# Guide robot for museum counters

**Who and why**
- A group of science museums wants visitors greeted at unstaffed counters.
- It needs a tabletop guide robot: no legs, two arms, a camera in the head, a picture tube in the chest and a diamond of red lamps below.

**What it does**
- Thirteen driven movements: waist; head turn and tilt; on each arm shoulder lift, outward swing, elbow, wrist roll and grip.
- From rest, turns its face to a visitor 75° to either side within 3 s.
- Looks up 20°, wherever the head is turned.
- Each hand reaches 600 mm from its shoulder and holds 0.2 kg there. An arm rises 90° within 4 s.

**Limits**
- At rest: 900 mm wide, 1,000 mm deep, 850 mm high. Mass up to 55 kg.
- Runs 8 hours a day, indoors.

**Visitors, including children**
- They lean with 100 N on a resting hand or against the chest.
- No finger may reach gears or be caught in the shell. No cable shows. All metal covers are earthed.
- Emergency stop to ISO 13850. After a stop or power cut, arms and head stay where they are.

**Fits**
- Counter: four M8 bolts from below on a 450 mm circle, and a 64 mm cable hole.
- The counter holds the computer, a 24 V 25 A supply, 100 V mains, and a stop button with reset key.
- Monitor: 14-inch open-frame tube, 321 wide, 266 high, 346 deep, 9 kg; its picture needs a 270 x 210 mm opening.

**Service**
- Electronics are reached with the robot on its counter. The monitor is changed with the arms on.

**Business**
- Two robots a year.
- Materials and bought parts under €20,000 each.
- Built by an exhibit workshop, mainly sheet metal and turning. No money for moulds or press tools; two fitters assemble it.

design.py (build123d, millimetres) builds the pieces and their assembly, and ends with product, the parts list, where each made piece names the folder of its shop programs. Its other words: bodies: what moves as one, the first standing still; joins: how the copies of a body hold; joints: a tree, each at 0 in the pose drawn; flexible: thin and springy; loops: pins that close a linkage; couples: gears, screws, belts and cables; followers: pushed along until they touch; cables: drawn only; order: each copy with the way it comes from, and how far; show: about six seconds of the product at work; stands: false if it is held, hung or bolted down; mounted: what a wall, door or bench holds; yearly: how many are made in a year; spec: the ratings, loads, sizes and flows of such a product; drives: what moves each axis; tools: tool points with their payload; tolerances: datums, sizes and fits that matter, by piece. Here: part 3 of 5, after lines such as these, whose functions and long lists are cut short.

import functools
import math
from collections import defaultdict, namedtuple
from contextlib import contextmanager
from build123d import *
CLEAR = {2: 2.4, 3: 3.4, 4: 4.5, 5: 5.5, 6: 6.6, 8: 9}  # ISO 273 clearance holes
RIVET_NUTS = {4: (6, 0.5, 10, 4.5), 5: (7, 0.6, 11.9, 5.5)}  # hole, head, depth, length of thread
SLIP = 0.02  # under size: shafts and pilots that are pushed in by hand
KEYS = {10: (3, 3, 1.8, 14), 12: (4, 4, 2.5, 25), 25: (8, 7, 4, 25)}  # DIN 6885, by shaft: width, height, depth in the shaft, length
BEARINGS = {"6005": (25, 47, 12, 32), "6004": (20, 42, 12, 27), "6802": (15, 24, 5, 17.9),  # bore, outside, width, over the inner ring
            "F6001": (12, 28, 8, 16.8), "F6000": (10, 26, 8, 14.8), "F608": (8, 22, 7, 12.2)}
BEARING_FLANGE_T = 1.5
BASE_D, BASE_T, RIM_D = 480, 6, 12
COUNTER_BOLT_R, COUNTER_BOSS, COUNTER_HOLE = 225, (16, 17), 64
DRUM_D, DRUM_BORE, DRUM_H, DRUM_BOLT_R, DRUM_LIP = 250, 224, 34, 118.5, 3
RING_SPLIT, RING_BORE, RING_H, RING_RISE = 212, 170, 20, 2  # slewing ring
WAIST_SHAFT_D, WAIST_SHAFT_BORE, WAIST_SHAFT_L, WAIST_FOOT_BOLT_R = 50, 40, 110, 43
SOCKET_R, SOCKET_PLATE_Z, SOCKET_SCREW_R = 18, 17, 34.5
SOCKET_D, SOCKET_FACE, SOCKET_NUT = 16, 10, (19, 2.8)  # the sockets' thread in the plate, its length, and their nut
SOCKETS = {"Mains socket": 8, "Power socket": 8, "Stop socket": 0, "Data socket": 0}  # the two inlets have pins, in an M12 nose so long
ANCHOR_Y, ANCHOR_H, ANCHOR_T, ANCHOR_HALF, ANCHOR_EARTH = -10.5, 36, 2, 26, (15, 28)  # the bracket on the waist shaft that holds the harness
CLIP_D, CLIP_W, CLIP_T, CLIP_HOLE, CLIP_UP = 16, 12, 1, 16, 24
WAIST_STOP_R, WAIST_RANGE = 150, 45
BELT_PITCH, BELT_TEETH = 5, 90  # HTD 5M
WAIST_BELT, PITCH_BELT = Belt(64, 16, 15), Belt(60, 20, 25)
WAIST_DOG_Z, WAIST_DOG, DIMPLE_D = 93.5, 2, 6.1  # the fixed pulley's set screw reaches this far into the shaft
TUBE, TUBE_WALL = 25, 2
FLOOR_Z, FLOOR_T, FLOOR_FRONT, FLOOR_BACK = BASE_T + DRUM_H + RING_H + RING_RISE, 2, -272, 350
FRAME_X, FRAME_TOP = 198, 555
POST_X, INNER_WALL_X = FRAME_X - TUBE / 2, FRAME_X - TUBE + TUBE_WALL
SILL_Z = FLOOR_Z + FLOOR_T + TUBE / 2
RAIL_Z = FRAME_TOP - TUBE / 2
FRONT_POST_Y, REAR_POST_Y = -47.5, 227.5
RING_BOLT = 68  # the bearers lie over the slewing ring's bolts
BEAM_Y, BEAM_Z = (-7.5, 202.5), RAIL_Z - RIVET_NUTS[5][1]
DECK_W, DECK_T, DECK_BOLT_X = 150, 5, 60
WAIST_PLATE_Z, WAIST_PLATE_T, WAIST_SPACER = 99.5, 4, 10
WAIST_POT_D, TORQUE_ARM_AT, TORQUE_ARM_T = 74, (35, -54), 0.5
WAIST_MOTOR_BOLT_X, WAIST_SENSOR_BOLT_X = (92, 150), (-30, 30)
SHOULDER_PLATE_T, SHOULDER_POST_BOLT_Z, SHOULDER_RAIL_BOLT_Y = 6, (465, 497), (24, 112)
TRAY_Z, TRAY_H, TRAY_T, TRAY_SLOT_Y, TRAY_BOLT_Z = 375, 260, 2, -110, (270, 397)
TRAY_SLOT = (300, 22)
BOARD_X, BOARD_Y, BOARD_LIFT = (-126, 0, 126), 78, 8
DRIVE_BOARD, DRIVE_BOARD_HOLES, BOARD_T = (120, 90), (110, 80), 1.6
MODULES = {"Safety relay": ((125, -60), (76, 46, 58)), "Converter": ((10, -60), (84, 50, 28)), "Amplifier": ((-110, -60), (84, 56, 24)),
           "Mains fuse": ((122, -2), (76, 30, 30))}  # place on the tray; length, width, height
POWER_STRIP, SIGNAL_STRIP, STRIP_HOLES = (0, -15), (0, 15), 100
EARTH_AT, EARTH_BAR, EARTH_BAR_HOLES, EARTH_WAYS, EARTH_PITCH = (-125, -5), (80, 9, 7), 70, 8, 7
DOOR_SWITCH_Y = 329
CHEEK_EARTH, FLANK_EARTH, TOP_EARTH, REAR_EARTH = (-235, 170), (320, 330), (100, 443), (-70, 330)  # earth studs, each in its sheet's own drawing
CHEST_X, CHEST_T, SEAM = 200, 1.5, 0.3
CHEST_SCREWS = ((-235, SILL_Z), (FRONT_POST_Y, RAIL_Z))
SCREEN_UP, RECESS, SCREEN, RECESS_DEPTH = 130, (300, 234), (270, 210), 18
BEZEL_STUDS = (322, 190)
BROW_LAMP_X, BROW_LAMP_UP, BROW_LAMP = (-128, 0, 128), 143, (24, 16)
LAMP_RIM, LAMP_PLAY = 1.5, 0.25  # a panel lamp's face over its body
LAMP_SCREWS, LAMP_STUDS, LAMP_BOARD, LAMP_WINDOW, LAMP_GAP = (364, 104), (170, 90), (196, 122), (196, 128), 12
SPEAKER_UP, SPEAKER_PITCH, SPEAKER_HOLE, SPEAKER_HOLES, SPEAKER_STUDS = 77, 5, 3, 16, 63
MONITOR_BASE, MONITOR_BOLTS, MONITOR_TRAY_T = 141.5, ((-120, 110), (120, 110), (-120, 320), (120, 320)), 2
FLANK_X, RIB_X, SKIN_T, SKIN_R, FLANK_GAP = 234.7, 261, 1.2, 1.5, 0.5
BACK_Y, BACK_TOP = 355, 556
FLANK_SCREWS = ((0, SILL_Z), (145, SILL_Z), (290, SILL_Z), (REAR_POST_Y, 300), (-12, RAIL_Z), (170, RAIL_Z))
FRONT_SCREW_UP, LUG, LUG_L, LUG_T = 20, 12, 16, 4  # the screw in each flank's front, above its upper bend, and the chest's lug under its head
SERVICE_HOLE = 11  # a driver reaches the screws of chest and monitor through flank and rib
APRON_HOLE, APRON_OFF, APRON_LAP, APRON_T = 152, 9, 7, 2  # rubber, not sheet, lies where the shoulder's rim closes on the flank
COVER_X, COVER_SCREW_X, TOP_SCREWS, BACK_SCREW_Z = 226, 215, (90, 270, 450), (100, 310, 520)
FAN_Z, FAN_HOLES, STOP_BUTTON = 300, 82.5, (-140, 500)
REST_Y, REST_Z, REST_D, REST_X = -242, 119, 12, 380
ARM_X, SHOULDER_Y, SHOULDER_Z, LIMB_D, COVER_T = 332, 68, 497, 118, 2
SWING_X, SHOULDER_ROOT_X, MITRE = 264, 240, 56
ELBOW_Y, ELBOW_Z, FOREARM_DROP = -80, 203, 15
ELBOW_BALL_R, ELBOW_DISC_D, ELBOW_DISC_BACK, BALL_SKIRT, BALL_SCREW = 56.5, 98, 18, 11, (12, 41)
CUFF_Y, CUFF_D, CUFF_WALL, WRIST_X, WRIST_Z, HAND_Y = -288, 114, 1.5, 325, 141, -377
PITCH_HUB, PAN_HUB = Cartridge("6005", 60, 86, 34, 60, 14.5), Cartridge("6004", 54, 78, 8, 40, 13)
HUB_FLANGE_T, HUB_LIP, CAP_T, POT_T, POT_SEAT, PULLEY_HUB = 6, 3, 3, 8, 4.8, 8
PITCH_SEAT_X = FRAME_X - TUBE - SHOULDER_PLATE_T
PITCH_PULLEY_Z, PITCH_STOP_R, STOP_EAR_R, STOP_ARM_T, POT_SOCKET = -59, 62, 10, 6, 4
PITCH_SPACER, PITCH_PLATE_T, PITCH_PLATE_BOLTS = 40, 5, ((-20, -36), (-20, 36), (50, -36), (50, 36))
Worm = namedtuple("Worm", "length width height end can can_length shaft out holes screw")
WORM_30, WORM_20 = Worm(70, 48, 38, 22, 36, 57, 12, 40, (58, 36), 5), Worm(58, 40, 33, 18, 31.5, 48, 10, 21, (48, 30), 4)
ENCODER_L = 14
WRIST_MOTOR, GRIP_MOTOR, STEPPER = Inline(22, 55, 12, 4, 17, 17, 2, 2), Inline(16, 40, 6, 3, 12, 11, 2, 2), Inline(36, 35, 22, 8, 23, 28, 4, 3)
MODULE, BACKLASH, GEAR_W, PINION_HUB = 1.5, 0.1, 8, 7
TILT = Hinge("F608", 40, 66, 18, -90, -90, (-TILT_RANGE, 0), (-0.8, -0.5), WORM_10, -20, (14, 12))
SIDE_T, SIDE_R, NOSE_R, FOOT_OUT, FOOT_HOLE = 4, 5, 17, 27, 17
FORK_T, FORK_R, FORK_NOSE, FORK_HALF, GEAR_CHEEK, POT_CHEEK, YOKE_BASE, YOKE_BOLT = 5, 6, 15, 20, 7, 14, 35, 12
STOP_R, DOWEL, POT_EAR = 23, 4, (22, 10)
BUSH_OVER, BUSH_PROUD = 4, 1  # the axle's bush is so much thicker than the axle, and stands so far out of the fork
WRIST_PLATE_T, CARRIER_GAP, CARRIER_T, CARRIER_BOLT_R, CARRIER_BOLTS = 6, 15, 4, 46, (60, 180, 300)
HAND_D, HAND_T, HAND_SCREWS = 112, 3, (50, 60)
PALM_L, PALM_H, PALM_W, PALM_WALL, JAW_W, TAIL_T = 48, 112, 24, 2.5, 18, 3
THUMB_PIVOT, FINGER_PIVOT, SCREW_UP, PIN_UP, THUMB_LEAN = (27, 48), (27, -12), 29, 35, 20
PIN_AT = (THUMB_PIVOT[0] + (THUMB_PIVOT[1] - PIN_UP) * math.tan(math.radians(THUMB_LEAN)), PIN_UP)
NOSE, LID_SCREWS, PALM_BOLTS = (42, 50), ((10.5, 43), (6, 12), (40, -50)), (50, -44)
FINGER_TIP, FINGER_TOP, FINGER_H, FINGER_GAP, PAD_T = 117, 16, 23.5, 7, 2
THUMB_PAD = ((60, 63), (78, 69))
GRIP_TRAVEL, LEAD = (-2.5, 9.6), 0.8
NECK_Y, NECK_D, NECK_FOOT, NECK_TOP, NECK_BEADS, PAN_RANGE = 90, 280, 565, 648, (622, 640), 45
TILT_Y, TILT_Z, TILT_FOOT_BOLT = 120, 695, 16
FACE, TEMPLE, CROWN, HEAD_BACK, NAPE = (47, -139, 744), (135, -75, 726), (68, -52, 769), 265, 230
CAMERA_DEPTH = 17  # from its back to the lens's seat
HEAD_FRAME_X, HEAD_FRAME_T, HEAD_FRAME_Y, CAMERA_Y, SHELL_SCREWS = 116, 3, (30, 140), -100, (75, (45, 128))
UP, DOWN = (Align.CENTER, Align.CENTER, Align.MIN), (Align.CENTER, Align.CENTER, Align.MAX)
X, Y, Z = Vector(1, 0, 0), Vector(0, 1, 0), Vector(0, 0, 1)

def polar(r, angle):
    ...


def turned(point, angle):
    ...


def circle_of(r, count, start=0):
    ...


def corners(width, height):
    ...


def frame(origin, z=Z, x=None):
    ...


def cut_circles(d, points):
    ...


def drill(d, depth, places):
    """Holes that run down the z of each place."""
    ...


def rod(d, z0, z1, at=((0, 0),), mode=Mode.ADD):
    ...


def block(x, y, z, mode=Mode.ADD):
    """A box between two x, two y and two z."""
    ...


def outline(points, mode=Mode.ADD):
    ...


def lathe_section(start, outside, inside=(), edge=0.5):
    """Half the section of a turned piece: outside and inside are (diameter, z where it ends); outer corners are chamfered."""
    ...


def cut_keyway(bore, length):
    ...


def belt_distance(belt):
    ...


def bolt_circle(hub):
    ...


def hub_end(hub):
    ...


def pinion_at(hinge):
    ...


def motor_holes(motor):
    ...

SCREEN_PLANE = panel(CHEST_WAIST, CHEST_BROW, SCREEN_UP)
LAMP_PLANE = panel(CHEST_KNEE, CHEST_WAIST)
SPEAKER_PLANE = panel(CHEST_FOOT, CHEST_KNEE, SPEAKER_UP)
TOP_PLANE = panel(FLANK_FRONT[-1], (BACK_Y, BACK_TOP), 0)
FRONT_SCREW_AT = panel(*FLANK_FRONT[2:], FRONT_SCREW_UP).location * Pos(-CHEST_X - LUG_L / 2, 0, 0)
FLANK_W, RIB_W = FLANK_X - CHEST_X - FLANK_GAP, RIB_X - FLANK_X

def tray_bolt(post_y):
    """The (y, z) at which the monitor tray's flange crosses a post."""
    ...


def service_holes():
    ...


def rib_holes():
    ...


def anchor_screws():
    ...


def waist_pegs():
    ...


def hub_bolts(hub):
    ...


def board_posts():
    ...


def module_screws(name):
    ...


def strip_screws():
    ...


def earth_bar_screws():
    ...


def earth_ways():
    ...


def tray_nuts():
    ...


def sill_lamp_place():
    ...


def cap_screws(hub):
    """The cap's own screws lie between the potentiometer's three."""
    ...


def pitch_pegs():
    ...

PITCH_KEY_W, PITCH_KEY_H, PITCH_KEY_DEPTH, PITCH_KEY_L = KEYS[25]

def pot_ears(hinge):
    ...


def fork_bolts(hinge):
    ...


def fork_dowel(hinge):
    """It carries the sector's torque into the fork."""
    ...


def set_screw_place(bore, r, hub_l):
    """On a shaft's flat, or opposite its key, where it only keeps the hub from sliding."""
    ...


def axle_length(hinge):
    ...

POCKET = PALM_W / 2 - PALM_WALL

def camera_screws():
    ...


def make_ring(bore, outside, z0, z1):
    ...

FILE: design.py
def make_rivet_nut(d):
    hole, head, depth, thread = RIVET_NUTS[d]
    with BuildPart() as nut:
        revolve(lathe_section(-depth, [(hole, 0), (hole + 0.9, head)], [(d, thread - depth), (d + 0.7, head)], edge=0), Axis.Z)
    return nut.part


def make_cable_bush():
    with BuildPart() as bush:
        revolve(lathe_section(-3, [(7.95, 0), (10.5, 1.2)], [(5.5, 1.2)], edge=0.4), Axis.Z)
    return bush.part


def make_edge_trim():
    with BuildPart() as trim:
        for grow, z, height, mode in ((6, -1, 1, Mode.ADD), (0.1, 0, TRAY_T, Mode.ADD), (6, TRAY_T, 1, Mode.ADD), (-2.5, -1, TRAY_T + 2, Mode.SUBTRACT)):
            with BuildSketch(Plane.XY.offset(z)):
                SlotOverall(TRAY_SLOT[0] + grow, TRAY_SLOT[1] + grow)
            extrude(amount=height, mode=mode)
    return trim.part


def make_ring_terminal():
    with BuildPart() as terminal:
        rod(8.5, 0, 0.8)
        block((0, 9), (-2, 2), (0, 0.8))
        with Locations(frame((7.8, 0, 2.45), X)):
            Cylinder(2.45, 10.5, align=UP)
        rod(4.3, 0, 0.8, mode=Mode.SUBTRACT)
    return terminal.part


def make_key():
    with BuildPart() as key:
        Box(PITCH_KEY_L, PITCH_KEY_W, PITCH_KEY_H, align=UP)
    return key.part


def make_harness_clip():
    """Its tabs lie on z = 0, toward +x."""
    r = CLIP_D / 2 + CLIP_T
    with BuildPart() as clip:
        with BuildSketch(Plane.XZ):
            with Locations((0, r)):
                Circle(r)
            Rectangle(CLIP_HOLE + 6, 2 * CLIP_T, align=Align.MIN)
            cut_circles(CLIP_D, [(0, r)])
        extrude(amount=CLIP_W / 2, both=True)
        drill(5.3, 2 * CLIP_T, [(CLIP_HOLE, 0, 2 * CLIP_T)])
    return clip.part


def make_hole_plug():
    """Its four legs snap in behind the sheet."""
    r = SERVICE_HOLE / 2 - 0.1
    with BuildPart() as plug:
        with BuildSketch(Plane.XZ):
            outline([(0, 0.8), (r + 1, 0.8), (r + 1.5, 0.3), (r + 1.5, 0), (r, 0), (r, -SKIN_T - 0.1), (r + 0.4, -SKIN_T - 0.5), (r - 0.3, -5), (r - 0.8, -5), (r - 0.8, 0), (0, 0)])
        revolve(axis=Axis.Z)
        with PolarLocations(r, 4):
            Box(4, 2.5, 5, align=DOWN, mode=Mode.SUBTRACT)
    return plug.part


def make_earth_bar():
    with BuildPart() as bar:
        Box(*EARTH_BAR, align=UP)
        rod(5.5, EARTH_BAR[2], EARTH_BAR[2] + 3, earth_ways())
        drill(3.5, EARTH_BAR[1], [frame(p + Vector(0, EARTH_BAR[1], EARTH_BAR[2]) / 2, Y, X) for p in earth_ways()])
        rod(CLEAR[4], 0, EARTH_BAR[2], [X * k * EARTH_BAR_HOLES / 2 for k in (-1, 1)], Mode.SUBTRACT)
    return bar.part


def make_inner_ring(name):
    bore, _, width, over = BEARINGS[name]
    return make_ring(bore, over, 0, width)


def make_outer_ring(name):
    """A flange, if there is one, lies at the top."""
    _, outside, width, over = BEARINGS[name]
    with BuildPart() as ring:
        rod(outside, 0, width)
        if name.startswith("F"):
            rod(outside + 2.5, width - BEARING_FLANGE_T, width)
        rod(over + 0.1, 0, width, mode=Mode.SUBTRACT)
    return ring.part


def raceway(r):
    middle = (RING_H + RING_RISE) / 2
    with BuildSketch(Plane.XZ) as section:
        outline([(r - 1, middle - 4), (r + 3, middle), (r - 1, middle + 4)])
    return section.sketch


def make_slewing_outer():
    with BuildPart() as ring:
        add(make_ring(RING_SPLIT + 0.2, DRUM_D, 0, RING_H))
        revolve(raceway(RING_SPLIT / 2 + 0.1), Axis.Z, mode=Mode.SUBTRACT)
        places = [p + Z * RING_H for p in circle_of(DRUM_BOLT_R, 6)]
        drill(CLEAR[6], RING_H, places)
        drill(10.6, 6.5, places)
    return ring.part


def make_slewing_inner():
    with BuildPart() as ring:
        add(make_ring(RING_BORE, RING_SPLIT, RING_RISE, RING_RISE + RING_H))
        revolve(raceway(RING_SPLIT / 2), Axis.Z)
        rod(6, RING_RISE, RING_RISE + RING_H, corners(2 * RING_BOLT, 2 * RING_BOLT), Mode.SUBTRACT)
    return ring.part


def make_pot_case(bore, outside, holes=((POT_EAR[0], -POT_EAR[1]), POT_EAR), eared=False, socket=0):
    """A hollow-shaft potentiometer. The eared one sits over a bearing's flange. socket: the angle at which its three-pin plug goes in."""
    reach = POT_EAR[0] + 6 if eared else outside / 2 + POT_SOCKET
    with BuildPart() as case:
        rod(outside, 0, POT_T)
        with Locations(Rot(0, 0, socket)):
            block((0, reach), (-4, 4), (0, POT_T))
            block((reach - 3, reach), (-3, 3), (2.5, POT_T - 2.5), Mode.SUBTRACT)
        if eared:
            block((0, POT_EAR[0] + 3), (-POT_EAR[1] - 4, POT_EAR[1] + 4), (0, 4))
            rod(outside - 3, 0, 2, mode=Mode.SUBTRACT)
        if holes:
            rod(CLEAR[3], 0, POT_T, holes, Mode.SUBTRACT)
            rod(6.2 if eared else 6, 4 if eared else POT_SEAT, POT_T, holes, Mode.SUBTRACT)
        rod(bore + 4.1, 0, POT_T, mode=Mode.SUBTRACT)
    return case.part


def make_waist_pot_case():
    """It rides on the shaft; only its spring torque arm is screwed down, so it follows the slewing ring's run-out."""
    x, y = TORQUE_ARM_AT
    with BuildPart() as case:
        add(make_pot_case(WAIST_SHAFT_D - 0.03, WAIST_POT_D, (), socket=90))
        block((x - 1.5, x + 1.5), (y, 0), (0, TORQUE_ARM_T))
        rod(8, 0, TORQUE_ARM_T, [TORQUE_ARM_AT])
        rod(CLEAR[3], 0, TORQUE_ARM_T, [TORQUE_ARM_AT], Mode.SUBTRACT)
    return case.part


def make_pot_rotor(bore):
    return make_ring(bore - 0.08, bore + 4, 2.5, POT_T)


def make_worm_gearbox(motor):
    """The mounting face lies on z = 0, the shaft points up, the motor lies at -x."""
    with BuildPart() as box:
        block((motor.end - motor.length, motor.end), (-motor.width / 2, motor.width / 2), (-motor.height, 0))
        fillet(box.edges().filter_by(Axis.Z), 3)
        rod(motor.shaft + 5, 0, 1)
        rod(motor.shaft + 0.1, -motor.height + 3, 1, mode=Mode.SUBTRACT)
        drill(motor.screw, 2 * motor.screw, motor_holes(motor))
    return box.part


def worm_plug(motor):
    return Vector(motor.end - motor.length - motor.can_length - ENCODER_L, 0, -motor.height / 2)


def make_worm_can(motor):
    """The motor with its encoder; the plug lies in its end."""
    with BuildPart() as can:
        with Locations(frame(worm_plug(motor), X, Y)):
            Cylinder(motor.can / 2 - 1.5, ENCODER_L, align=UP)
            with Locations((0, 0, ENCODER_L)):
                Cylinder(motor.can / 2, motor.can_length, align=UP)
            Box(17, 5, 8, mode=Mode.SUBTRACT)
    return can.part


def make_motor_shaft(motor):
    inside = motor.height - 3 if isinstance(motor, Worm) else 6
    with BuildPart() as shaft:
        rod(motor.shaft, -inside, motor.out)
        if motor.shaft in KEYS:  # it comes with its key fitted
            width, height, depth, length = KEYS[motor.shaft]
            block((0, motor.shaft / 2 - depth + height), (-width / 2, width / 2), (motor.out - 1 - length, motor.out - 1))
        else:
            block((flat_of(motor), motor.shaft), (-motor.shaft, motor.shaft), (4, motor.out), Mode.SUBTRACT)
    return shaft.part


def flat_of(motor):
    return motor.shaft / 2 - (1 if motor.shaft > 5 else 0.5)


def make_inline_gearbox(motor):
    with BuildPart() as box:
        rod(motor.d, -motor.length, 0)
        rod(motor.pilot - SLIP, 0, 2)
        if motor is not STEPPER:  # the plug of motor and encoder
            block((motor.d / 2 - 2, motor.d / 2 + 3), (-4, 4), (-motor.length, -motor.length + 8))
        rod(motor.shaft + 0.1, -6, 2, mode=Mode.SUBTRACT)
        drill(motor.screw, 2 * motor.screw + 1, motor_holes(motor))
    return box.part


def make_stepper_body():
    with BuildPart() as body:  # NEMA 17
        block((-21, 21), (-21, 21), (-STEPPER.length - 34, -STEPPER.length))
        chamfer(body.edges().filter_by(Axis.Z), 4)
        block((-25, -21), (-8, 8), (-STEPPER.length - 34, -STEPPER.length - 26))
    return body.part


def make_pulley(teeth, width, bore, hub_d, hub_l, screw=0, webbed=False):
    """HTD 5M, with a groove on +x; the hub's end lies on z = 0."""
    r, top = teeth * BELT_PITCH / math.tau - 0.57, hub_l + width + 5
    with BuildPart() as pulley:
        with BuildSketch(Plane.XY.offset(hub_l + 1.5)):
            Circle(r)
            with PolarLocations(r, teeth):
                SlotOverall(4.4, 3.3, mode=Mode.SUBTRACT)
        extrude(amount=width + 2)
        rod(hub_d, 0, hub_l)
        rod(2 * r + 6, hub_l, hub_l + 1.5)
        rod(2 * r + 6, top - 1.5, top)
        if webbed:
            add(make_ring(hub_d, 2 * r - 12, hub_l, top - 6), mode=Mode.SUBTRACT)
        if bore in KEYS:
            cut_keyway(bore, top)
        rod(bore, 0, top, mode=Mode.SUBTRACT)
        if screw:
            drill(screw, hub_d / 2, [set_screw_place(bore, hub_d / 2, hub_l)])
    return pulley.part


def make_belt(belt):
    """The large pulley turns about the origin, the small one on +x."""
    r1, r2, c = belt.large * BELT_PITCH / math.tau, belt.small * BELT_PITCH / math.tau, belt_distance(belt)
    a = math.asin((r1 - r2) / c)
    wrap, run, length = r1 * (math.pi / 2 + a), c * math.cos(a), BELT_TEETH * BELT_PITCH

    def point(s, h):
        s = (s + length / 2) % length - length / 2
        k, s = math.copysign(1, s), abs(s)
        if s < wrap:
            return -(r1 + h) * math.cos(s / r1), k * (r1 + h) * math.sin(s / r1)
        if s < wrap + run:
            return (r1 + h) * math.sin(a) + (s - wrap) * math.cos(a), k * ((r1 + h) * math.cos(a) - (s - wrap) * math.sin(a))
        return c + (r2 + h) * math.cos((length / 2 - s) / r2), k * (r2 + h) * math.sin((length / 2 - s) / r2)

    tooth, back = ((-1.6, -0.52), (-1, -2.2), (1, -2.2), (1.6, -0.52)), 1.2
    with BuildPart() as loop:
        with BuildSketch():
            Circle(r1 + back)
            with Locations((c, 0)):
                Circle(r2 + back)
            outline([point(s, back) for s in (wrap, wrap + run, -wrap - run, -wrap)])
            outline([point(k * BELT_PITCH + u, h) for k in range(BELT_TEETH) for u, h in tooth], Mode.SUBTRACT)
        extrude(amount=belt.width / 2, both=True)
    return loop.part


@functools.cache
def make_picture_tube():
    with BuildPart() as tube:
        with BuildSketch(Plane.XY.offset(-100)):
            RectangleRounded(316, 246, 30)
        extrude(amount=80)
        with Locations(Pos(0, 0, -825) * Rot(90, 0, 0)):
            Sphere(800, mode=Mode.INTERSECT)
        for depth, width, height, r in ((100, 316, 246, 30), (135, 268, 208, 55), (170, 160, 128, 50), (200, 62, 60, 28)):
            with BuildSketch(Plane.XY.offset(-depth)):
                RectangleRounded(width, height, r)
        loft(ruled=True)
        rod(29, -340, -200)
    return tube.part


def make_monitor_mask():
    with BuildPart() as mask:
        with BuildSketch(Plane.XY.offset(-22)):
            RectangleRounded(300, 232, 20)
            RectangleRounded(252, 192, 22, mode=Mode.SUBTRACT)
        extrude(amount=-26)
        add(make_picture_tube(), mode=Mode.SUBTRACT)
    return mask.part


def make_monitor_yoke():
    with BuildPart() as coils:
        revolve(lathe_section(-285, [(48, -262), (70, -235), (96, -200)], [(29, -200)], edge=4), Axis.Z)
    return coils.part


def make_monitor_chassis():
    """Band, gussets, base and the perforated shield."""
    base = -MONITOR_BASE
    with BuildPart() as chassis:
        with BuildSketch(Plane.XY.offset(-96)):
            RectangleRounded(319, 249, 31.5)
            RectangleRounded(316, 246, 30, mode=Mode.SUBTRACT)
        extrude(amount=32)
        block((-160.5, 160.5), (base, base + 1.5), (-360, -64))
        for x in (-160.5, 159):
            with BuildSketch(Plane.YZ.offset(x)):
                outline([(base, -64), (70, -64), (70, -96), (base + 30, -260), (base, -360)])
            extrude(amount=1.5)
        block((-106, 106), (base, 56), (-360, -215))
        block((-105, 105), (base + 1.5, 55), (-359, -214), Mode.SUBTRACT)
        block((-30, 30), (base + 6, base + 28), (-368, -360))  # mains and video sockets
        with BuildSketch(Plane.XY.offset(-360)):
            with Locations((0, -35)):
                with GridLocations(18, 75, 10, 2):
                    Rectangle(6, 60)
        extrude(amount=1, mode=Mode.SUBTRACT)
        places = [frame((x, base, -depth), -Y) for x, depth in MONITOR_BOLTS]
        with Locations(*places):
            Cylinder(5, 7, align=DOWN)
        drill(5, 7, places)
    return chassis.part


def make_monitor_board():
    """Main board with flyback transformer and heat sink."""
    low = 1.5 - MONITOR_BASE
    with BuildPart() as boards:
        block((-100, 100), (low, low + 8), (-350, -130))
        block((50, 92), (low + 8, low + 75), (-335, -290))
        block((-95, -70), (low + 8, low + 60), (-330, -230))
    return boards.part


def make_monitor_neck_board():
    with BuildPart() as board:
        block((-40, 40), (-40, 40), (-346, -340))
    return board.part


def make_camera_body():
    with BuildPart() as body:
        Box(38, 38, CAMERA_DEPTH, align=UP)
        drill(3, 6, [frame(p, -Z) for p in camera_screws()])
        drill(25.4, 5, [(0, 0, CAMERA_DEPTH)])  # CS-mount
    return body.part


def make_camera_lens():
    with BuildPart() as lens:
        rod(25.4, CAMERA_DEPTH - 4, CAMERA_DEPTH)
        rod(28, CAMERA_DEPTH, CAMERA_Y - FACE[1] - 4)
        with Locations((0, 0, CAMERA_Y - FACE[1] - 19)):
            Sphere(19, arc_size1=52)
    return lens.part


def make_speaker():
    """The front of its frame lies on z = 0."""
    with BuildPart() as speaker:
        with BuildSketch():
            RectangleRounded(78, 78, 7)
            cut_circles(4, corners(SPEAKER_STUDS, SPEAKER_STUDS))
        extrude(amount=-3)
        with Locations((0, 0, -3)):
            Cone(22, 36, 20, align=DOWN)
        rod(50, -37, -23)
        Cone(12, 34, 16, align=DOWN, mode=Mode.SUBTRACT)
    return speaker.part


def make_panel_lamp(size, rise, depth):
    with BuildPart() as lamp:
        Box(*size, rise, align=UP)
        chamfer(lamp.edges().group_by(Axis.Z)[-1], 1.5)
        Box(size[0] - 2 * LAMP_RIM, size[1] - 2 * LAMP_RIM, depth, align=DOWN)
    return lamp.part


def make_socket(name):
    """M12 panel connector; its flange bears on z = 0 and the plug comes from +z."""
    front, contacts = SOCKET_FACE + SOCKETS[name], circle_of(2.75, 4, 45)
    with BuildPart() as socket:
        rod(SOCKET_D, -9, SOCKET_FACE)
        rod(20, -3, 0)
        if SOCKETS[name]:
            rod(12, SOCKET_FACE, front)
            rod(10, front - 10, front, mode=Mode.SUBTRACT)
        else:
            rod(12, 1, front, mode=Mode.SUBTRACT)
            rod(8.4, 1, front)
        rod(1.5, -13, front - 3, contacts)
    return socket.part


def make_module(name):
    length, width, height = MODULES[name][1]
    with BuildPart() as module:
        Box(length + 20, width / 2, 2, align=UP)
        Box(length, width, height, align=UP)
        block((-length / 2, length / 2), (width / 2 - 9, width / 2), (14, height), Mode.SUBTRACT)
        drill(4, 4, [(k * 7.5, width / 2 - 4.5, 14) for k in range(-4, 5)])
        drill(CLEAR[3], 2, [(k * (length / 2 + 5), 0, 2) for k in (-1, 1)])
    return module.part

def make_terminal_strip():
    with BuildPart() as strip:
        Box(119, 19, 6, align=UP)
        with GridLocations(10, 0, 12, 1):
            Box(7, 19, 8, align=UP)
        rod(6, 8, 15.5, [(10 * k - 55, j * 6) for k in range(12) for j in (-1, 1)])
        block((-54, -46), (-3, 3), (6, 16), Mode.SUBTRACT)
        block((46, 54), (-3, 3), (6, 16), Mode.SUBTRACT)
        drill(3.2, 6, [(k * STRIP_HOLES / 2, 0, 6) for k in (-1, 1)])
    return strip.part


def make_door_switch():
    """Drawn pressed; its plunger points along x."""
    with BuildPart() as switch:
        block((-26, 10), (-9, 9), (0, 12))
        with Locations(frame((10, 0, 6), X)):
            Cylinder(3, BACK_Y - DOOR_SWITCH_Y - 10, align=UP)
        rod(3, 0, 12, [(-18, 0), (0, 0)], Mode.SUBTRACT)
    return switch.part


def make_fan():
    with BuildPart() as fan:
        with BuildSketch():
            RectangleRounded(92, 92, 5)
            cut_circles(88, [(0, 0)])
            cut_circles(4.3, corners(FAN_HOLES, FAN_HOLES))
        extrude(amount=25)
        rod(37, 0, 23)
        with PolarLocations(30, 4, 45):
            Box(30, 4, 3, align=UP)
        with Locations((0, 0, 14)):
            with PolarLocations(29, 7):
                Box(26, 20, 1.2, rotation=(40, 0, 0))
    return fan.part


def make_stop_body():
    with BuildPart() as body:
        rod(29.5, 0, 11)
        rod(22, -20, 0)
        block((-10, 10), (-4, 4), (-47, -20))
    return body.part


def make_stop_head():
    with BuildPart() as head:
        rod(40, 20, 39)
        fillet(head.edges().sort_by(Axis.Z)[-1], 9)
        rod(20, 11, 20)
    return head.part


# ---------------------------------------------------------------- putting it together

SIDES = ((1, "left"), (-1, "right"))
SCREW_KINDS = {"cap": "ISO4762", "button": "ISO7380", "sunk": "ISO10642", "set": "ISO4026"}


class Bench:
    """Keeps the place and body of every copy, the joins, the joints and the order of assembly.

    Whatever is given for the robot's left side is mirrored while side is -1."""

    def __init__(self):
        self.side, self.body = 1, "base"
        self.places, self.bodies, self.standard = defaultdict(list), defaultdict(list), {}
        self.steps, self.joins, self.joints, self.couples, self.loops, self.drives, self.tools, self.mounted = [], [], [], [], [], [], [], []
        self.followers = []

    def point(self, p):
        p = Vector(p)
        return [round(v, 4) + 0.0 for v in (self.side * p.X, p.Y, p.Z)]

    def mirrored(self, place, even="y"):
        """even: the piece's own axis along which it is symmetric."""
        if self.side > 0:
            return place
        plane = Plane(place)
        x, z = (Vector(-v.X, v.Y, v.Z) * (-1 if even == name else 1) for v, name in ((plane.x_dir, "x"), (plane.z_dir, "z")))
        return frame((-plane.origin.X, plane.origin.Y, plane.origin.Z), z, x)

    def copy(self, name, place, body=None, even="y"):
        self.places[name].append(self.mirrored(place, even))
        copy = f"{name}-{len(self.places[name])}"
        self.bodies[body or self.body].append(copy)
        return copy

    def put(self, copies, way=None, travel=40, **more):
        """way: where the copies come from, or a list of moves from their place outward."""
        if isinstance(way, list):
            more["path"] = [self.point(move) for move in way]
        elif way is not None:
            more.update({"from": self.point(way), "travel": travel})
        self.steps.append({"put": list(copies), **more})

    def fit(self, name, place, way=1, travel=40, on=(), join="press", body=None, even="y"):
        """way 1 or -1: along the copy's own z."""
        copy = self.copy(name, place, body, even)
        self.put([copy], Plane(place).z_dir * way if isinstance(way, int) else way, travel) if self.steps else self.put([copy])
        self.joins += [[copy, other, join] for other in ([on] if isinstance(on, str) else on)]
        return copy

    def fit_all(self, name, places, way=1, travel=20, on=None, join="press", body=None):
        steps = defaultdict(list)
        for place in places:
            steps[tuple(round(v, 4) for v in Plane(place).z_dir * way)].append(self.copy(name, place, body))
        for direction, copies in steps.items():
            self.put(copies, direction, travel)
            self.joins += [[copy, on, join] for copy in copies if on]
        return [copy for copies in steps.values() for copy in copies]

    def screws(self, kind, d, length, places, body=None, sunk=0, lock=True):
        """sunk: how deep their heads lie. Only the torso's covers and the harness's clip go without a lock."""
        name = f"{kind.capitalize()} screw M{d}x{length}" + ", thread lock" * lock
        self.standard[name] = f"{SCREW_KINDS[kind]} M{d}x{length}"
        return self.fit_all(name, places, travel=length + sunk + 2, body=body)

    def unit(self, parts, place, way=1, travel=40, turn=0):
        """A bought unit, as (piece, body) pairs that go in together; the last of them stands turned."""
        copies = [self.copy(name, place * Rot(0, 0, turn * ((name, body) == parts[-1])), body) for name, body in parts]
        self.put(copies, Plane(place).z_dir * way if isinstance(way, int) else way, travel) if self.steps else self.put(copies)
        return copies

    @contextmanager
    def aside(self, name, way, travel=100):
        """Builds a group on the bench, then puts it in."""
        outer, self.steps = self.steps, []
        yield
        outer.append({"group": name, "steps": self.steps})
        self.steps = outer
        self.put(["@" + name], way, travel)

    def hinge(self, name, on, moves, place, **more):
        """A joint about the z of a place."""
        plane = Plane(place)
        self.joints.append({"name": name, "type": "hinge", "on": on, "moves": moves, "at": self.point(plane.origin), "axis": self.point(plane.z_dir * self.side), **more})

    def drive(self, joint, motor, rated, speed, peak=None):
        self.drives.append({"joint": joint, "by": [motor[0], motor[-1]], "rated": rated, "peak": peak or 2 * rated, "speed": speed})


def on(base, points, z=0, way=Z):
    """Places at height z of a base; their own z runs along way."""
    return [base * frame(Vector(p) + Z * z, way, X) for p in points]


def at(base, z, way=Z, turn=0, point=(0, 0)):
    return base * frame(Vector(point) + Z * z, way, polar(1, turn))


def z_of(place):
    return Plane(place).z_dir


def x_of(place):
    return Plane(place).x_dir


def beside(x, points, way=X):
    """Places on the plane x, from the robot's (y, z)."""
    return [frame((x, y, z), way, Y) for y, z in points]


def worm_parts(watts, body, rotor):
    return [(f"Worm gearbox {watts} W", body), (f"Worm motor {watts} W", body), (f"Worm shaft {watts} W", rotor)]


def stepper_parts(body, rotor):
    return [("Stepper gearbox", body), ("Stepper motor", body), ("Stepper shaft", rotor)]


def fit_bearing(b, size, place, way, travel, housing, outer, inner):
    ring, _ = b.unit([(f"Bearing {size} outer ring", outer), (f"Bearing {size} inner ring", inner)], place, way, travel)
    b.joins.append([ring, housing, "press"])


def fit_sensor(b, name, place, case, rotor, screws, length, travel=20):
    """Returns the potentiometer's rotor."""
    _, copy = b.unit([(f"{name} potentiometer", case), (f"{name} potentiometer rotor", rotor)], place, 1, travel)
    b.screws("cap", 3, length, screws, case)
    return copy


def fit_pegs(b, places, t, length=12):
    """Stop pegs, each screwed on through a plate t thick."""
    if places:
        b.fit_all("Stop peg", places)
        b.screws("cap", 5, length, [at(place, -t, -Z) for place in places])


def fit_earth(b, place, t, sheet):
    """An earth stud in a sheet. The place lies on the outer face, with z inward and x along the lead."""
    b.fit("Stud M4x10", place, -1, 15, on=sheet)
    b.fit("Earth terminal", at(place, t), travel=15)
    b.fit("Nut M4", at(place, t + 0.8), travel=15)


def fit_set_screw(b, d, length, place, hub_l, motor, body):
    seat = motor.shaft / 2 if motor.shaft in KEYS else flat_of(motor)
    b.screws("set", d, length, [place * set_screw_place(motor.shaft, seat + length, hub_l)], body)


def build_base(b):
    b.body = "base"
    origin = Location()
    plate = b.fit("Base plate", origin)
    b.fit("Base rim", Pos(0, 0, BASE_T), on=plate, join="weld")
    b.fit_all("Counter boss", on(origin, circle_of(COUNTER_BOLT_R, 4), BASE_T), on=plate, join="weld")
    with b.aside("waist shaft with sockets", Z, 30):
        shaft = b.fit("Waist shaft", Pos(0, 0, BASE_T))
        with b.aside("socket plate", -Z, 30):
            b.fit("Socket plate", Pos(0, 0, SOCKET_PLATE_Z))
            for name, p in zip(SOCKETS, circle_of(SOCKET_R, 4)):  # no plug fits another's
                b.fit(name, frame(p + Z * (SOCKET_PLATE_Z + 2), -Z, X), -1, 20)
                b.fit("Socket nut", frame(p + Z * SOCKET_PLATE_Z, -Z, p), travel=20)
        b.screws("cap", 3, 8, on(origin, circle_of(SOCKET_SCREW_R, 4, 45), SOCKET_PLATE_Z, -Z))
    b.screws("sunk", 5, 16, on(origin, circle_of(WAIST_FOOT_BOLT_R, 4, 45), 0, -Z))
    b.fit("Base drum", Pos(0, 0, BASE_T), travel=130)
    b.fit("Stop post", Pos(0, WAIST_STOP_R, BASE_T))
    b.screws("sunk", 6, 16, on(origin, circle_of(DRUM_BOLT_R, 6, 30) + [Y * WAIST_STOP_R], 0, -Z))
    b.unit([("Slewing outer ring", "base"), ("Slewing inner ring", "torso")], Pos(0, 0, BASE_T + DRUM_H), travel=100)
    b.screws("cap", 6, 25, on(origin, circle_of(DRUM_BOLT_R, 6), BASE_T + DRUM_H + RING_H - 6.5))
    b.mounted.append(plate)
    return shaft


def build_frame(b):
    b.body = "torso"
    with b.aside("frame", Z, 100):
        floor = b.fit("Floor", Pos(0, 0, FLOOR_Z))
        sills, rails = [], []
        for b.side, side in SIDES:
            sills.append(b.fit("Sill", frame((POST_X, 0, SILL_Z), Y, X), Z, on=floor, join="weld"))
            posts = [b.fit(name, Pos(POST_X, y, 0), on=sills[-1], join="weld") for name, y in (("Front post", FRONT_POST_Y), (f"{side.capitalize()} rear post", REAR_POST_Y))]
            rails.append(b.fit("Top rail", frame((POST_X, 0, RAIL_Z), Y, X), Z, on=posts, join="weld"))
            b.fit("Rest post", Pos(POST_X, REST_Y, SILL_Z + TUBE / 2), on=sills[-1], join="weld")
            b.fit_all("Rivet nut M4", [frame((POST_X, REAR_POST_Y + TUBE / 2, z), Y, X) for z in TRAY_BOLT_Z], on=posts[1], join="crimp")
            for y, z in FLANK_SCREWS + CHEST_SCREWS:
                tube = sills[-1] if z == SILL_Z else {FRONT_POST_Y: posts[0], REAR_POST_Y: posts[1]}.get(y, rails[-1])
                b.fit("Rivet nut M4", *beside(FRAME_X, [(y, z)]), travel=15, on=tube, join="crimp")
        b.side = 1
        for y in (-RING_BOLT, RING_BOLT):
            tube = b.fit("Bearer", frame((0, y, SILL_Z), X, Z), [Z * 60, Y * math.copysign(400, y)], on=[floor, *sills], join="weld")
            b.fit_all("Rivet nut M4", on(Location(), [(x, y) for x in WAIST_MOTOR_BOLT_X + WAIST_SENSOR_BOLT_X], SILL_Z + TUBE / 2), on=tube, join="crimp")
        for y in BEAM_Y:
            tube = b.fit("Beam", frame((0, y, BEAM_Z), X, Z), Z, on=rails, join="weld")
            b.fit_all("Rivet nut M5", on(Location(), [(k * DECK_BOLT_X, y) for k in (-1, 1)], BEAM_Z + TUBE / 2), on=tube, join="crimp")
        fit_pegs(b, on(Location(), waist_pegs(), FLOOR_Z, -Z), FLOOR_T)
    b.screws("cap", 6, 16, on(Location(), corners(2 * RING_BOLT, 2 * RING_BOLT), FLOOR_Z + FLOOR_T + TUBE_WALL), sunk=TUBE)
    b.fit("Door switch", frame((FRAME_X - TUBE, DOOR_SWITCH_Y, SILL_Z), -X, Y))
    b.screws("cap", 3, 12, beside(INNER_WALL_X, [(DOOR_SWITCH_Y + k, SILL_Z) for k in (-18, 0)]), sunk=TUBE)


def build_waist_drive(b, shaft):
    origin, hub_top, top = Location(), WAIST_DOG_Z + PULLEY_HUB / 2, WAIST_PLATE_Z + WAIST_PLATE_T
    large, motor_at = frame((0, 0, hub_top), -Z, X), frame((belt_distance(WAIST_BELT), 0, top), -Z, -Y)
    wheel = b.fit("Waist pulley", large, -1, 60, body="base")
    b.screws("set", 6, 12, [large * set_screw_place(WAIST_SHAFT_D, WAIST_SHAFT_D / 2 - WAIST_DOG + 12, PULLEY_HUB)], "base")
    bolts = [[(x, k * RING_BOLT) for x in xs for k in (-1, 1)] for xs in (WAIST_MOTOR_BOLT_X, WAIST_SENSOR_BOLT_X)]
    b.fit_all("Spacer 4x10", on(origin, bolts[0] + bolts[1], WAIST_PLATE_Z - WAIST_SPACER))
    with b.aside("waist drive", Z, 60):
        b.fit("Waist motor plate", Pos(0, 0, WAIST_PLATE_Z))
        motor = b.unit(worm_parts(20, "torso", "waist rotor"), motor_at, -1)
        b.screws("cap", 4, 10, on(motor_at, motor_holes(WORM_20), WAIST_PLATE_T))
        small = at(motor_at, top - hub_top)
        pulley = b.fit("Waist motor pulley", small, body="waist rotor")
        fit_set_screw(b, 4, 5, small, PULLEY_HUB, WORM_20, "waist rotor")
    belt = b.copy("Waist belt", at(large, PULLEY_HUB + 2.5 + WAIST_BELT.width / 2))
    b.put([belt], in_place="wound")  # an endless belt, laid over both pulleys and tightened by the motor plate's slots
    b.fit("Waist sensor plate", Pos(0, 0, WAIST_PLATE_Z))
    b.screws("cap", 4, 25, on(origin, bolts[0] + bolts[1], top))
    rotor = fit_sensor(b, "Waist", Pos(0, 0, top), "torso", "base", on(origin, [TORQUE_ARM_AT], top + TORQUE_ARM_T), 6)
    b.joins.append([rotor, shaft, "press"])
    b.hinge("waist", "base", "torso", Pos(0, 0, FLOOR_Z), range=[-WAIST_RANGE, WAIST_RANGE])
    b.hinge("waist rotor", "torso", "waist rotor", motor_at * Rot(180, 0, 0))
    b.couples.append({"follows": "waist rotor", "drive": "waist", "between": [pulley, wheel], "belt": belt})
    b.drive("waist", motor, 10, 20)  # the motor gives 4.4 N m, 17 after the belt; the belt sets the rating, and the bridge's limit the peak


ANCHOR_AT = Pos(0, 0, BASE_T + WAIST_SHAFT_L)
CLIP_AT = ANCHOR_AT * frame((0, ANCHOR_Y, CLIP_UP), Y, -X)
BASE_EARTH_AT = ANCHOR_AT * frame((ANCHOR_EARTH[0], ANCHOR_Y - ANCHOR_T, ANCHOR_EARTH[1]), Y, -Z)


def build_harness_anchor(b):
    b.body = "base"
    with b.aside("harness bracket", Z, 40):
        bracket = b.fit("Harness bracket", ANCHOR_AT)
        b.fit("Clinch nut M5", at(CLIP_AT, -ANCHOR_T, -Z, point=X * CLIP_HOLE), on=bracket)
        fit_earth(b, BASE_EARTH_AT, ANCHOR_T, bracket)
    b.screws("cap", 3, 8, on(ANCHOR_AT, anchor_screws(), ANCHOR_T))
    b.fit("Harness clip", CLIP_AT, travel=15)
    b.screws("button", 5, 8, [at(CLIP_AT, 2 * CLIP_T, point=X * CLIP_HOLE)], lock=False)
    b.body = "torso"


def build_cartridge(b, name, hub, base, turning, pegs=()):
    """The housing with its bearings, cap and potentiometer, from under its plate."""
    end, width = hub_end(hub), BEARINGS[hub.bearing][2]
    down = -z_of(base)
    with b.aside(f"{turning} cartridge", down, hub.nose + 10):
        housing = b.fit(f"{name} housing", base)
        fit_bearing(b, hub.bearing, at(base, end + hub.span), -1, hub.span + 20, housing, "torso", turning)
        b.fit(f"{name} spacer", at(base, end + width), -1, hub.span + 10, body=turning)
        fit_bearing(b, hub.bearing, at(base, end), -1, 20, housing, "torso", turning)
    b.screws("cap", 5, 12, on(base, hub_bolts(hub), -HUB_FLANGE_T, -Z))
    with b.aside(f"{turning} cap", down, 20):
        b.fit(f"{name} cap", at(base, end), -1)
        fit_pegs(b, on(base, pegs, end - CAP_T, -Z), CAP_T)
    b.screws("sunk", 3, 12, on(base, cap_screws(hub), end - CAP_T, -Z))
    rotor = fit_sensor(b, name, at(base, end - CAP_T, -Z), "torso", turning, on(base, circle_of(bolt_circle(hub), 3, 60), end - CAP_T - POT_SEAT, -Z), 16)
    b.fit(f"{name} bush", at(base, end, -Z), on=rotor, body=turning)


PITCH_AT = frame((PITCH_SEAT_X, SHOULDER_Y, SHOULDER_Z), X, -Z)
SWING_AT = frame((SWING_X, SHOULDER_Y, SHOULDER_Z), -Y, X)
ELBOW_AT = frame((ARM_X, ELBOW_Y, ELBOW_Z), -X, -Y)
FOREARM_WAY = Vector(0, -math.cos(math.radians(FOREARM_DROP)), -math.sin(math.radians(FOREARM_DROP)))
DISC_AT = frame(Vector(ARM_X, ELBOW_Y, ELBOW_Z) + FOREARM_WAY * ELBOW_DISC_BACK, FOREARM_WAY, X)
WRIST_AT = frame((WRIST_X, CUFF_Y - WRIST_PLATE_T, WRIST_Z), -Y, X)
HAND_AT = frame((WRIST_X, HAND_Y, WRIST_Z), -X, -Y)
PAN_AT = frame((0, NECK_Y, FRAME_TOP), Z, Y)
TILT_AT = frame((0, TILT_Y, TILT_Z), -X, -Y)
TRAY_AT = frame((0, REAR_POST_Y + TUBE / 2 + RIVET_NUTS[4][1], TRAY_Z), Y, -X)
REAR_AT = frame((0, BACK_Y, 0), Y, -X)
PITCH_MOTOR_AT = at(PITCH_AT, -PITCH_SPACER, -Z, 180, Y * belt_distance(PITCH_BELT))
CHEEK_EARTH_AT, FLANK_EARTH_AT = frame((-CHEST_X, *CHEEK_EARTH), X, Y), frame((-FLANK_X, *FLANK_EARTH), X, Z)
TOP_EARTH_AT, REAR_EARTH_AT = at(TOP_PLANE.location, SKIN_T, -Z, 180, TOP_EARTH), at(REAR_AT, SKIN_T, -Z, 90, REAR_EARTH)
PAN_MOTOR_AT = at(PAN_AT, 0, point=X * pinion_at(TILT).length)


def build_pitch_drive(b, side):
    """Returns the motor and its pulley."""
    b.body, rotor = "torso", f"{side} pitch rotor"
    plate_at = at(PITCH_AT, -PITCH_SPACER - PITCH_PLATE_T / 2, point=Y * belt_distance(PITCH_BELT))
    with b.aside(f"{side} shoulder plate", [X * -40, Z * -60, Y * -500]):
        b.fit("Shoulder plate", frame((PITCH_SEAT_X + SHOULDER_PLATE_T / 2, 0, 0), X, Y), even="z")
        build_cartridge(b, "Pitch", PITCH_HUB, PITCH_AT, f"{side} shoulder", pitch_pegs())
        b.fit_all("Spacer 5x40", on(plate_at, PITCH_PLATE_BOLTS, PITCH_PLATE_T / 2), -1, 50)
        with b.aside(f"{side} pitch motor", -X, 50):
            b.fit("Pitch motor plate", plate_at)
            motor = b.unit(worm_parts(30, "torso", rotor), PITCH_MOTOR_AT, -1, 50)
            b.screws("cap", 5, 12, on(PITCH_MOTOR_AT, motor_holes(WORM_30), PITCH_PLATE_T))
            small = at(PITCH_MOTOR_AT, -PITCH_PULLEY_Z - PITCH_SPACER - PULLEY_HUB)
            pulley = b.fit("Pitch motor pulley", small, body=rotor)
            fit_set_screw(b, 4, 5, small, PULLEY_HUB, WORM_30, rotor)
        b.screws("cap", 5, 50, on(plate_at, PITCH_PLATE_BOLTS, -PITCH_PLATE_T / 2, -Z))
    b.screws("cap", 5, 8, beside(INNER_WALL_X, [(y, z) for y in (FRONT_POST_Y, REAR_POST_Y) for z in SHOULDER_POST_BOLT_Z] + [(y, RAIL_Z) for y in SHOULDER_RAIL_BOLT_Y]), sunk=TUBE)
    return motor, pulley


def build_monitor(b):
    screen, bolts = SCREEN_PLANE.location, [tray_bolt(y) for y in (FRONT_POST_Y, REAR_POST_Y)]
    with b.aside("monitor on its tray", SCREEN_PLANE.z_dir, 620):
        tray = b.fit("Monitor tray", screen)
        for b.side in (1, -1):
            b.fit_all("Clinch nut M5", beside(FRAME_X - TUBE - MONITOR_TRAY_T, bolts, -X), on=tray)
        b.side = 1
        b.unit([(name, None) for name in ("Monitor chassis", "Picture tube", "Monitor mask", "Deflection yoke", "Monitor main board", "Monitor neck board")], screen, SCREEN_PLANE.y_dir)
        b.screws("cap", 5, 8, [screen * frame((x, -MONITOR_BASE - MONITOR_TRAY_T, -depth), -Y) for x, depth in MONITOR_BOLTS])
    for b.side in (1, -1):
        b.screws("cap", 5, 8, beside(INNER_WALL_X, bolts), sunk=TUBE)
    b.side = 1


def build_board_tray(b):
    bolts = [(k * POST_X, z - TRAY_Z) for k in (-1, 1) for z in TRAY_BOLT_Z]
    with b.aside("board tray", Y, 150):
        tray = b.fit("Board tray", TRAY_AT)
        b.fit_all("Clinch nut M3", on(TRAY_AT, tray_nuts(), 0, -Z), on=tray)
        trim = b.copy("Edge trim", at(TRAY_AT, 0, point=Y * TRAY_SLOT_Y))
        b.put([trim], in_place="wound")  # a strip, pushed on all round the slot
        b.joins.append([trim, tray, "press"])
        b.fit_all("Board standoff", on(TRAY_AT, board_posts()), -1, on=tray)
        b.fit_all("Drive board", on(TRAY_AT, [(x, BOARD_Y) for x in BOARD_X[::2]], BOARD_LIFT))
        b.fit("Neck board", at(TRAY_AT, BOARD_LIFT, point=(BOARD_X[1], BOARD_Y)))
        b.screws("cap", 3, 6, on(TRAY_AT, board_posts(), BOARD_LIFT + BOARD_T))
        for name, (point, _) in MODULES.items():
            b.fit(name, at(TRAY_AT, TRAY_T, point=point))
            b.screws("cap", 3, 6, on(TRAY_AT, module_screws(name), TRAY_T + 2))
        b.fit_all("Terminal strip", on(TRAY_AT, [POWER_STRIP, SIGNAL_STRIP], TRAY_T))
        b.screws("cap", 3, 10, on(TRAY_AT, strip_screws(), TRAY_T + 6))
        b.fit_all("Clinch nut M4", on(TRAY_AT, earth_bar_screws(), 0, -Z), on=tray)
        b.fit("Earth bar", at(TRAY_AT, TRAY_T, point=EARTH_AT))
        b.screws("cap", 4, 12, on(TRAY_AT, earth_bar_screws(), TRAY_T + EARTH_BAR[2]))
    b.screws("cap", 4, 12, on(TRAY_AT, bolts, TRAY_T))


def build_chest(b):
    screen, lamps, speaker = SCREEN_PLANE.location, LAMP_PLANE.location, SPEAKER_PLANE.location
    with b.aside("chest", -Y, 300):
        cheeks = []
        for b.side, name in ((-1, "Left cheek"), (1, "Right cheek")):
            cheeks.append(b.fit(name, frame((-CHEST_X, 0, 0), X, Y), -1))
            b.fit_all("Clinch nut M5", on(lamps, corners(*LAMP_SCREWS)[:2], -2 * CHEST_T, -Z), on=cheeks[-1])
            b.fit("Flank lug", at(FRONT_SCREW_AT, LUG_T), -X, on=cheeks[-1], join="weld")
            fit_earth(b, CHEEK_EARTH_AT, CHEST_T, cheeks[-1])
        brow = b.fit("Brow panel", screen, Z, 60, on=cheeks, join="weld")
        skirt = b.fit("Skirt panel", speaker, -Y, on=cheeks, join="weld")
        b.fit_all("Stud M3x10", on(screen, corners(*BEZEL_STUDS), 0, -Z), -1, on=brow)
        b.fit_all("Stud M3x10", on(speaker, corners(SPEAKER_STUDS, SPEAKER_STUDS), 0, -Z), -1, on=skirt)
        b.fit_all("Brow lamp", on(screen, [(x, BROW_LAMP_UP) for x in BROW_LAMP_X]), on=brow, join="glue")
        with b.aside("bezel", -SCREEN_PLANE.z_dir, 30):
            bezel = b.fit("Screen bezel", screen)
            b.fit("Screen guard", at(screen, -RECESS_DEPTH), -1, on=bezel, join="glue")
            b.fit("Sill lamp", sill_lamp_at(), travel=15, on=bezel, join="glue")
        b.fit_all("Nut M3", on(screen, corners(*BEZEL_STUDS), -CHEST_T - 3, -Z))
        b.fit("Speaker", at(speaker, -CHEST_T), -1)
        b.fit_all("Nut M3", on(speaker, corners(SPEAKER_STUDS, SPEAKER_STUDS), -CHEST_T - 3, -Z))
        with b.aside("lamp panel", LAMP_PLANE.z_dir, 40):
            panel_copy = b.fit("Lamp panel", lamps)
            b.fit_all("Stud M3x25", on(lamps, corners(*LAMP_STUDS), 0, -Z), -1, 30, on=panel_copy)
            window = b.fit("Lamp window", at(lamps, -CHEST_T - 3), -1)
            b.fit("Lamp grid", at(lamps, -CHEST_T), on=window, join="glue")
            b.fit_all("Spacer 3x12", on(lamps, corners(*LAMP_STUDS), -CHEST_T - 3, -Z), travel=30)
            b.fit("Lamp board", at(lamps, -CHEST_T - 3 - LAMP_GAP - BOARD_T), -1)
            b.fit_all("Nut M3", on(lamps, corners(*LAMP_STUDS), -CHEST_T - 3 - LAMP_GAP - BOARD_T, -Z))
        b.screws("button", 5, 8, on(lamps, corners(*LAMP_SCREWS)), lock=False)
    for b.side in (1, -1):
        b.screws("button", 4, 12, beside(CHEST_X, CHEST_SCREWS), lock=False)
    b.side = 1


def sill_lamp_at():
    return SCREEN_PLANE.location * sill_lamp_place()


def build_flank(b, side):
    """Drawn for the right side, so that it is the left one that is mirrored."""
    b.side = -b.side
    b.fit_all("Flank standoff", beside(-FRAME_X - RIVET_NUTS[4][1], FLANK_SCREWS, -X))
    with b.aside(f"{side} flank", -X, 60):
        flank = b.fit(f"{side.capitalize()} flank", frame((-FLANK_X, 0, 0), X, Y))
        b.fit_all("Clinch nut M4", [frame((-COVER_SCREW_X, BACK_Y - SKIN_T, z), -Y, X) for z in BACK_SCREW_Z]
                  + on(TOP_PLANE.location, [(-COVER_SCREW_X, s) for s in TOP_SCREWS], -SKIN_T, -Z), on=flank)
        fit_earth(b, FLANK_EARTH_AT, SKIN_T, flank)
        with b.aside(f"{side} flank front", -Y, 40):
            front = b.fit(f"{side.capitalize()} flank front", frame((FLANK_W / 2 - FLANK_X, 0, 0), X, Y))
            b.fit("Clinch nut M4", at(FRONT_SCREW_AT, -SKIN_T, -Z), travel=20, on=front)
        b.joins.append([front, flank, "weld"])
        rib = b.fit(f"{side.capitalize()} rib", frame((-RIB_X, 0, 0), X, Y), -1, on=flank, join="weld")
        b.fit("Rib front", frame((RIB_W / 2 - RIB_X, 0, 0), X, Y), Vector(0, -1, 1).normalized(), on=[rib, flank], join="weld", even="z")
        b.fit("Shoulder apron", frame((SKIN_T + APRON_T / 2 - FLANK_X, SHOULDER_Y, SHOULDER_Z), X, Y), on=flank, join="glue", even="z")
        b.fit_all("Hole plug", beside(-RIB_X, rib_holes(), -X), on=rib, join="snap")
        b.fit_all("Hole plug", beside(-FLANK_X, [p for p in service_holes() if p not in rib_holes()], -X), on=flank, join="snap")
    b.screws("button", 4, 8, beside(-FLANK_X, FLANK_SCREWS, -X) + [at(FRONT_SCREW_AT, LUG_T)], lock=False)
    b.fit("Arm rest", frame((-FRAME_X, REST_Y, REST_Z), -X, Y), travel=60)
    b.side = -b.side


def hinge_motor_at(hinge, base):
    return at(base, hinge.gap, Z, hinge.heading + 180, pinion_at(hinge))


def build_side_plates(b, name, hinge, base, plates, motor_parts, carrier, fork, way, feet):
    """The two plates of a hinge with motor, bearings, stop peg and potentiometer. Returns the motor, the first plate and the potentiometer's rotor.

    A setting bar lies through both bearings while the feet are tightened, and holds spacer and shim until the axle pushes it out."""
    gap, out, rotor = hinge.gap, hinge.gap + SIDE_T + BEARING_FLANGE_T, motor_parts[-1][1]
    width, motor_at, b.body = BEARINGS[hinge.bearing][2], hinge_motor_at(hinge, base), carrier
    with b.aside(f"{rotor} plate", way, 120):
        first = b.fit(plates[0], at(base, gap))
        fit_bearing(b, hinge.bearing, at(base, out - width), 1, 20, first, carrier, fork)
        fit_pegs(b, on(base, [polar(STOP_R, hinge.toward)], gap + SIDE_T), SIDE_T)
        motor = b.unit(motor_parts, motor_at, -1, turn=pinion_turn(hinge))
        b.screws("button", hinge.motor.screw, 2 * hinge.motor.screw + 2, on(motor_at, motor_holes(hinge.motor), SIDE_T))
    b.screws("cap", 5, 10, [p for p in feet if (p.position - base.position).dot(z_of(base)) > 0])
    b.fit(f"{name} spacer", at(base, width - out), -1, body=fork)
    with b.aside(f"{carrier} {name.lower()} sensor plate", -z_of(base), 60):
        plate = b.fit(plates[1], at(base, -gap, -Z, 180 * (plates[0] == plates[1])))
        fit_bearing(b, hinge.bearing, at(base, width - out, -Z), 1, 20, plate, carrier, fork)
        pot = fit_sensor(b, name, at(base, -gap - SIDE_T, -Z, hinge.toward), carrier, fork, on(base, pot_ears(hinge), -gap - SIDE_T - 4, -Z), 8)
    b.screws("cap", 5, 10, [p for p in feet if (p.position - base.position).dot(z_of(base)) < 0])
    b.fit(f"{name} shim", at(base, out), body=fork)
    return motor, first, pot


def close_hinge(b, name, hinge, base, fork, cheek, pot):
    """With the fork in place: bush, sector, dowel and axle. Returns the sector."""
    face = hinge.gap + GEAR_CHEEK + FORK_T
    b.fit(f"{name} bush", at(base, -hinge.gap - SIDE_T - BEARING_FLANGE_T, -Z), travel=20, on=pot, body=fork)
    sector_copy = b.fit(f"{name} sector", at(base, face + GEAR_W / 2, Z, hinge.toward), body=fork, even="z")
    b.fit("Sector dowel", at(base, face - FORK_T, point=turned(fork_dowel(hinge), hinge.fork)), travel=20, on=cheek, body=fork)
    b.screws("cap", 4, 12, on(base, [turned(p, hinge.fork) for p in fork_bolts(hinge)], face + GEAR_W), fork)
    b.fit(f"{name} axle", at(base, face + GEAR_W), travel=axle_length(hinge) + 5, body=fork)
    end = -hinge.gap - POT_CHEEK - FORK_T - BUSH_PROUD
    b.fit("Axle washer", at(base, end, -Z), body=fork)
    b.screws("cap", 5, 12, [at(base, end - 1, -Z)], fork)
    return sector_copy


def fit_pinion(b, name, place, motor, rotor):
    copy = b.fit(name, place, travel=25, body=rotor)
    fit_set_screw(b, 4, 5, place, PINION_HUB, motor, rotor)
    return copy


def pinion_turn(hinge):
    """From the motor's x, so that a gap of the pinion faces the sector."""
    return hinge.toward + 180 / hinge.pinion - hinge.heading - 180


def build_hand(b, side):
    """Both hands are alike, so nothing here is mirrored."""
    base, sign, b.body, b.side = b.mirrored(HAND_AT, "z"), b.side, f"{side} hand", 1
    wrist = base * frame((-HAND_T, 0, 0), X, -Z)
    rotor, nut, thumb, fingers = (f"{side} {part}" for part in ("grip screw", "grip nut", "thumb", "fingers"))
    motor_at, screw_at = at(wrist, 0, Z, 90, Y * SCREW_UP), base * frame((0, SCREW_UP, 0), X, Y)
    pad_from, pad_to = (Vector(p) for p in THUMB_PAD)
    jaws = {fingers: ("Fingers", FINGER_PIVOT, "Finger pad", frame((FINGER_TIP - 32, FINGER_TOP, 0), Y, X)),
            thumb: ("Thumb", THUMB_PIVOT, "Thumb pad", frame((pad_from + pad_to) / 2, (pad_to - pad_from).cross(Z), pad_to - pad_from))}

    def fit_jaw(body):
        name, pivot, pad_name, pad_at = jaws[body]
        with b.aside(body, z_of(base), 30):
            jaw = b.fit(name, base, body=body)
            for way in (Z, -Z):
                b.fit("Jaw bush", at(base, way.Z * (JAW_W / 2 - 8), way, point=pivot), travel=12, on=jaw, body=body)
            b.fit(pad_name, base * pad_at, travel=10, on=jaw, join="glue", body=body)
        b.hinge(body, f"{side} hand", body, at(base, 0, point=pivot))
        b.loops.append({"between": [body, nut], "type": "slot", "at": b.point(at(base, 0, point=PIN_AT).position), "axis": b.point(z_of(base)),
                        "along": b.point((at(base, 0, point=PIN_AT).position - at(base, 0, point=pivot).position).normalized())})
        return jaw

    with b.aside(f"{side} hand", -Y, 60):
        palm = b.fit("Palm", base)
        b.fit_all("Jaw pin", on(base, [THUMB_PIVOT, FINGER_PIVOT], -PALM_W / 2), travel=30, on=palm)
        b.fit("Screw bush", base * frame((NOSE[0], SCREW_UP, 0), X, Y), travel=15, on=palm)  # it takes the screw's thrust when the jaws grip
        grip = fit_jaw(fingers)
        with b.aside(f"{side} grip drive", Y, 60):
            b.fit("Hand disc", wrist)
            motor = b.unit([("Grip motor", None), ("Grip motor shaft", rotor)], motor_at, -1, 20)
            b.screws("cap", 2, 6, on(motor_at, motor_holes(GRIP_MOTOR), HAND_T))
            b.fit("Thrust washer", screw_at, travel=15)  # it takes the screw's thrust when the jaws are squeezed
            screw = b.fit("Grip screw", screw_at, travel=15, body=rotor)
            b.screws("set", 3, 3, [screw_at * frame((flat_of(GRIP_MOTOR) + 3, 0, 6), X)], rotor)
            nut_copy = b.fit("Grip nut", at(base, 0, point=(PIN_AT[0], SCREW_UP)), -Y, 30, body=nut)
        b.screws("cap", 4, 10, on(wrist, [Y * v for v in PALM_BOLTS], 0, -Z))
        fit_jaw(thumb)
        b.fit("Nut pin", at(base, -JAW_W / 2, point=PIN_AT), travel=25, on=nut_copy, body=nut)
        b.fit("Palm lid", at(base, POCKET), travel=10)
        b.screws("sunk", 3, 8, on(base, LID_SCREWS, PALM_W / 2))
    b.screws("button", 4, 8, on(wrist, corners(*HAND_SCREWS), HAND_T))
    b.joints.append({"name": f"{side} grip", "type": "slide", "on": f"{side} hand", "moves": nut, "at": b.point(screw_at.position), "axis": [0, 1, 0], "range": list(GRIP_TRAVEL),
                     "after": {"waist": 0, **{f"{side} {joint}": 0 for joint in ("pitch", "swing", "elbow", "wrist")}}})
    b.hinge(rotor, f"{side} hand", rotor, screw_at)
    b.couples.append({"follows": rotor, "drive": f"{side} grip", "ratio": 360 / LEAD, "between": [screw, nut_copy]})
    # 34 N mm on the screw: 54 N at the nut, 12 N and 26 mm/s at the pads; its bridge limits them to 67 and 15 N. It is homed by closing pad on pad.
    b.drive(f"{side} grip", motor, 50, 6, 67)
    b.tools.append({"on": grip, "at": b.point(at(base, 0, point=(75, FINGER_TOP + 20)).position), "payload_kg": 0.2})
    b.side = sign
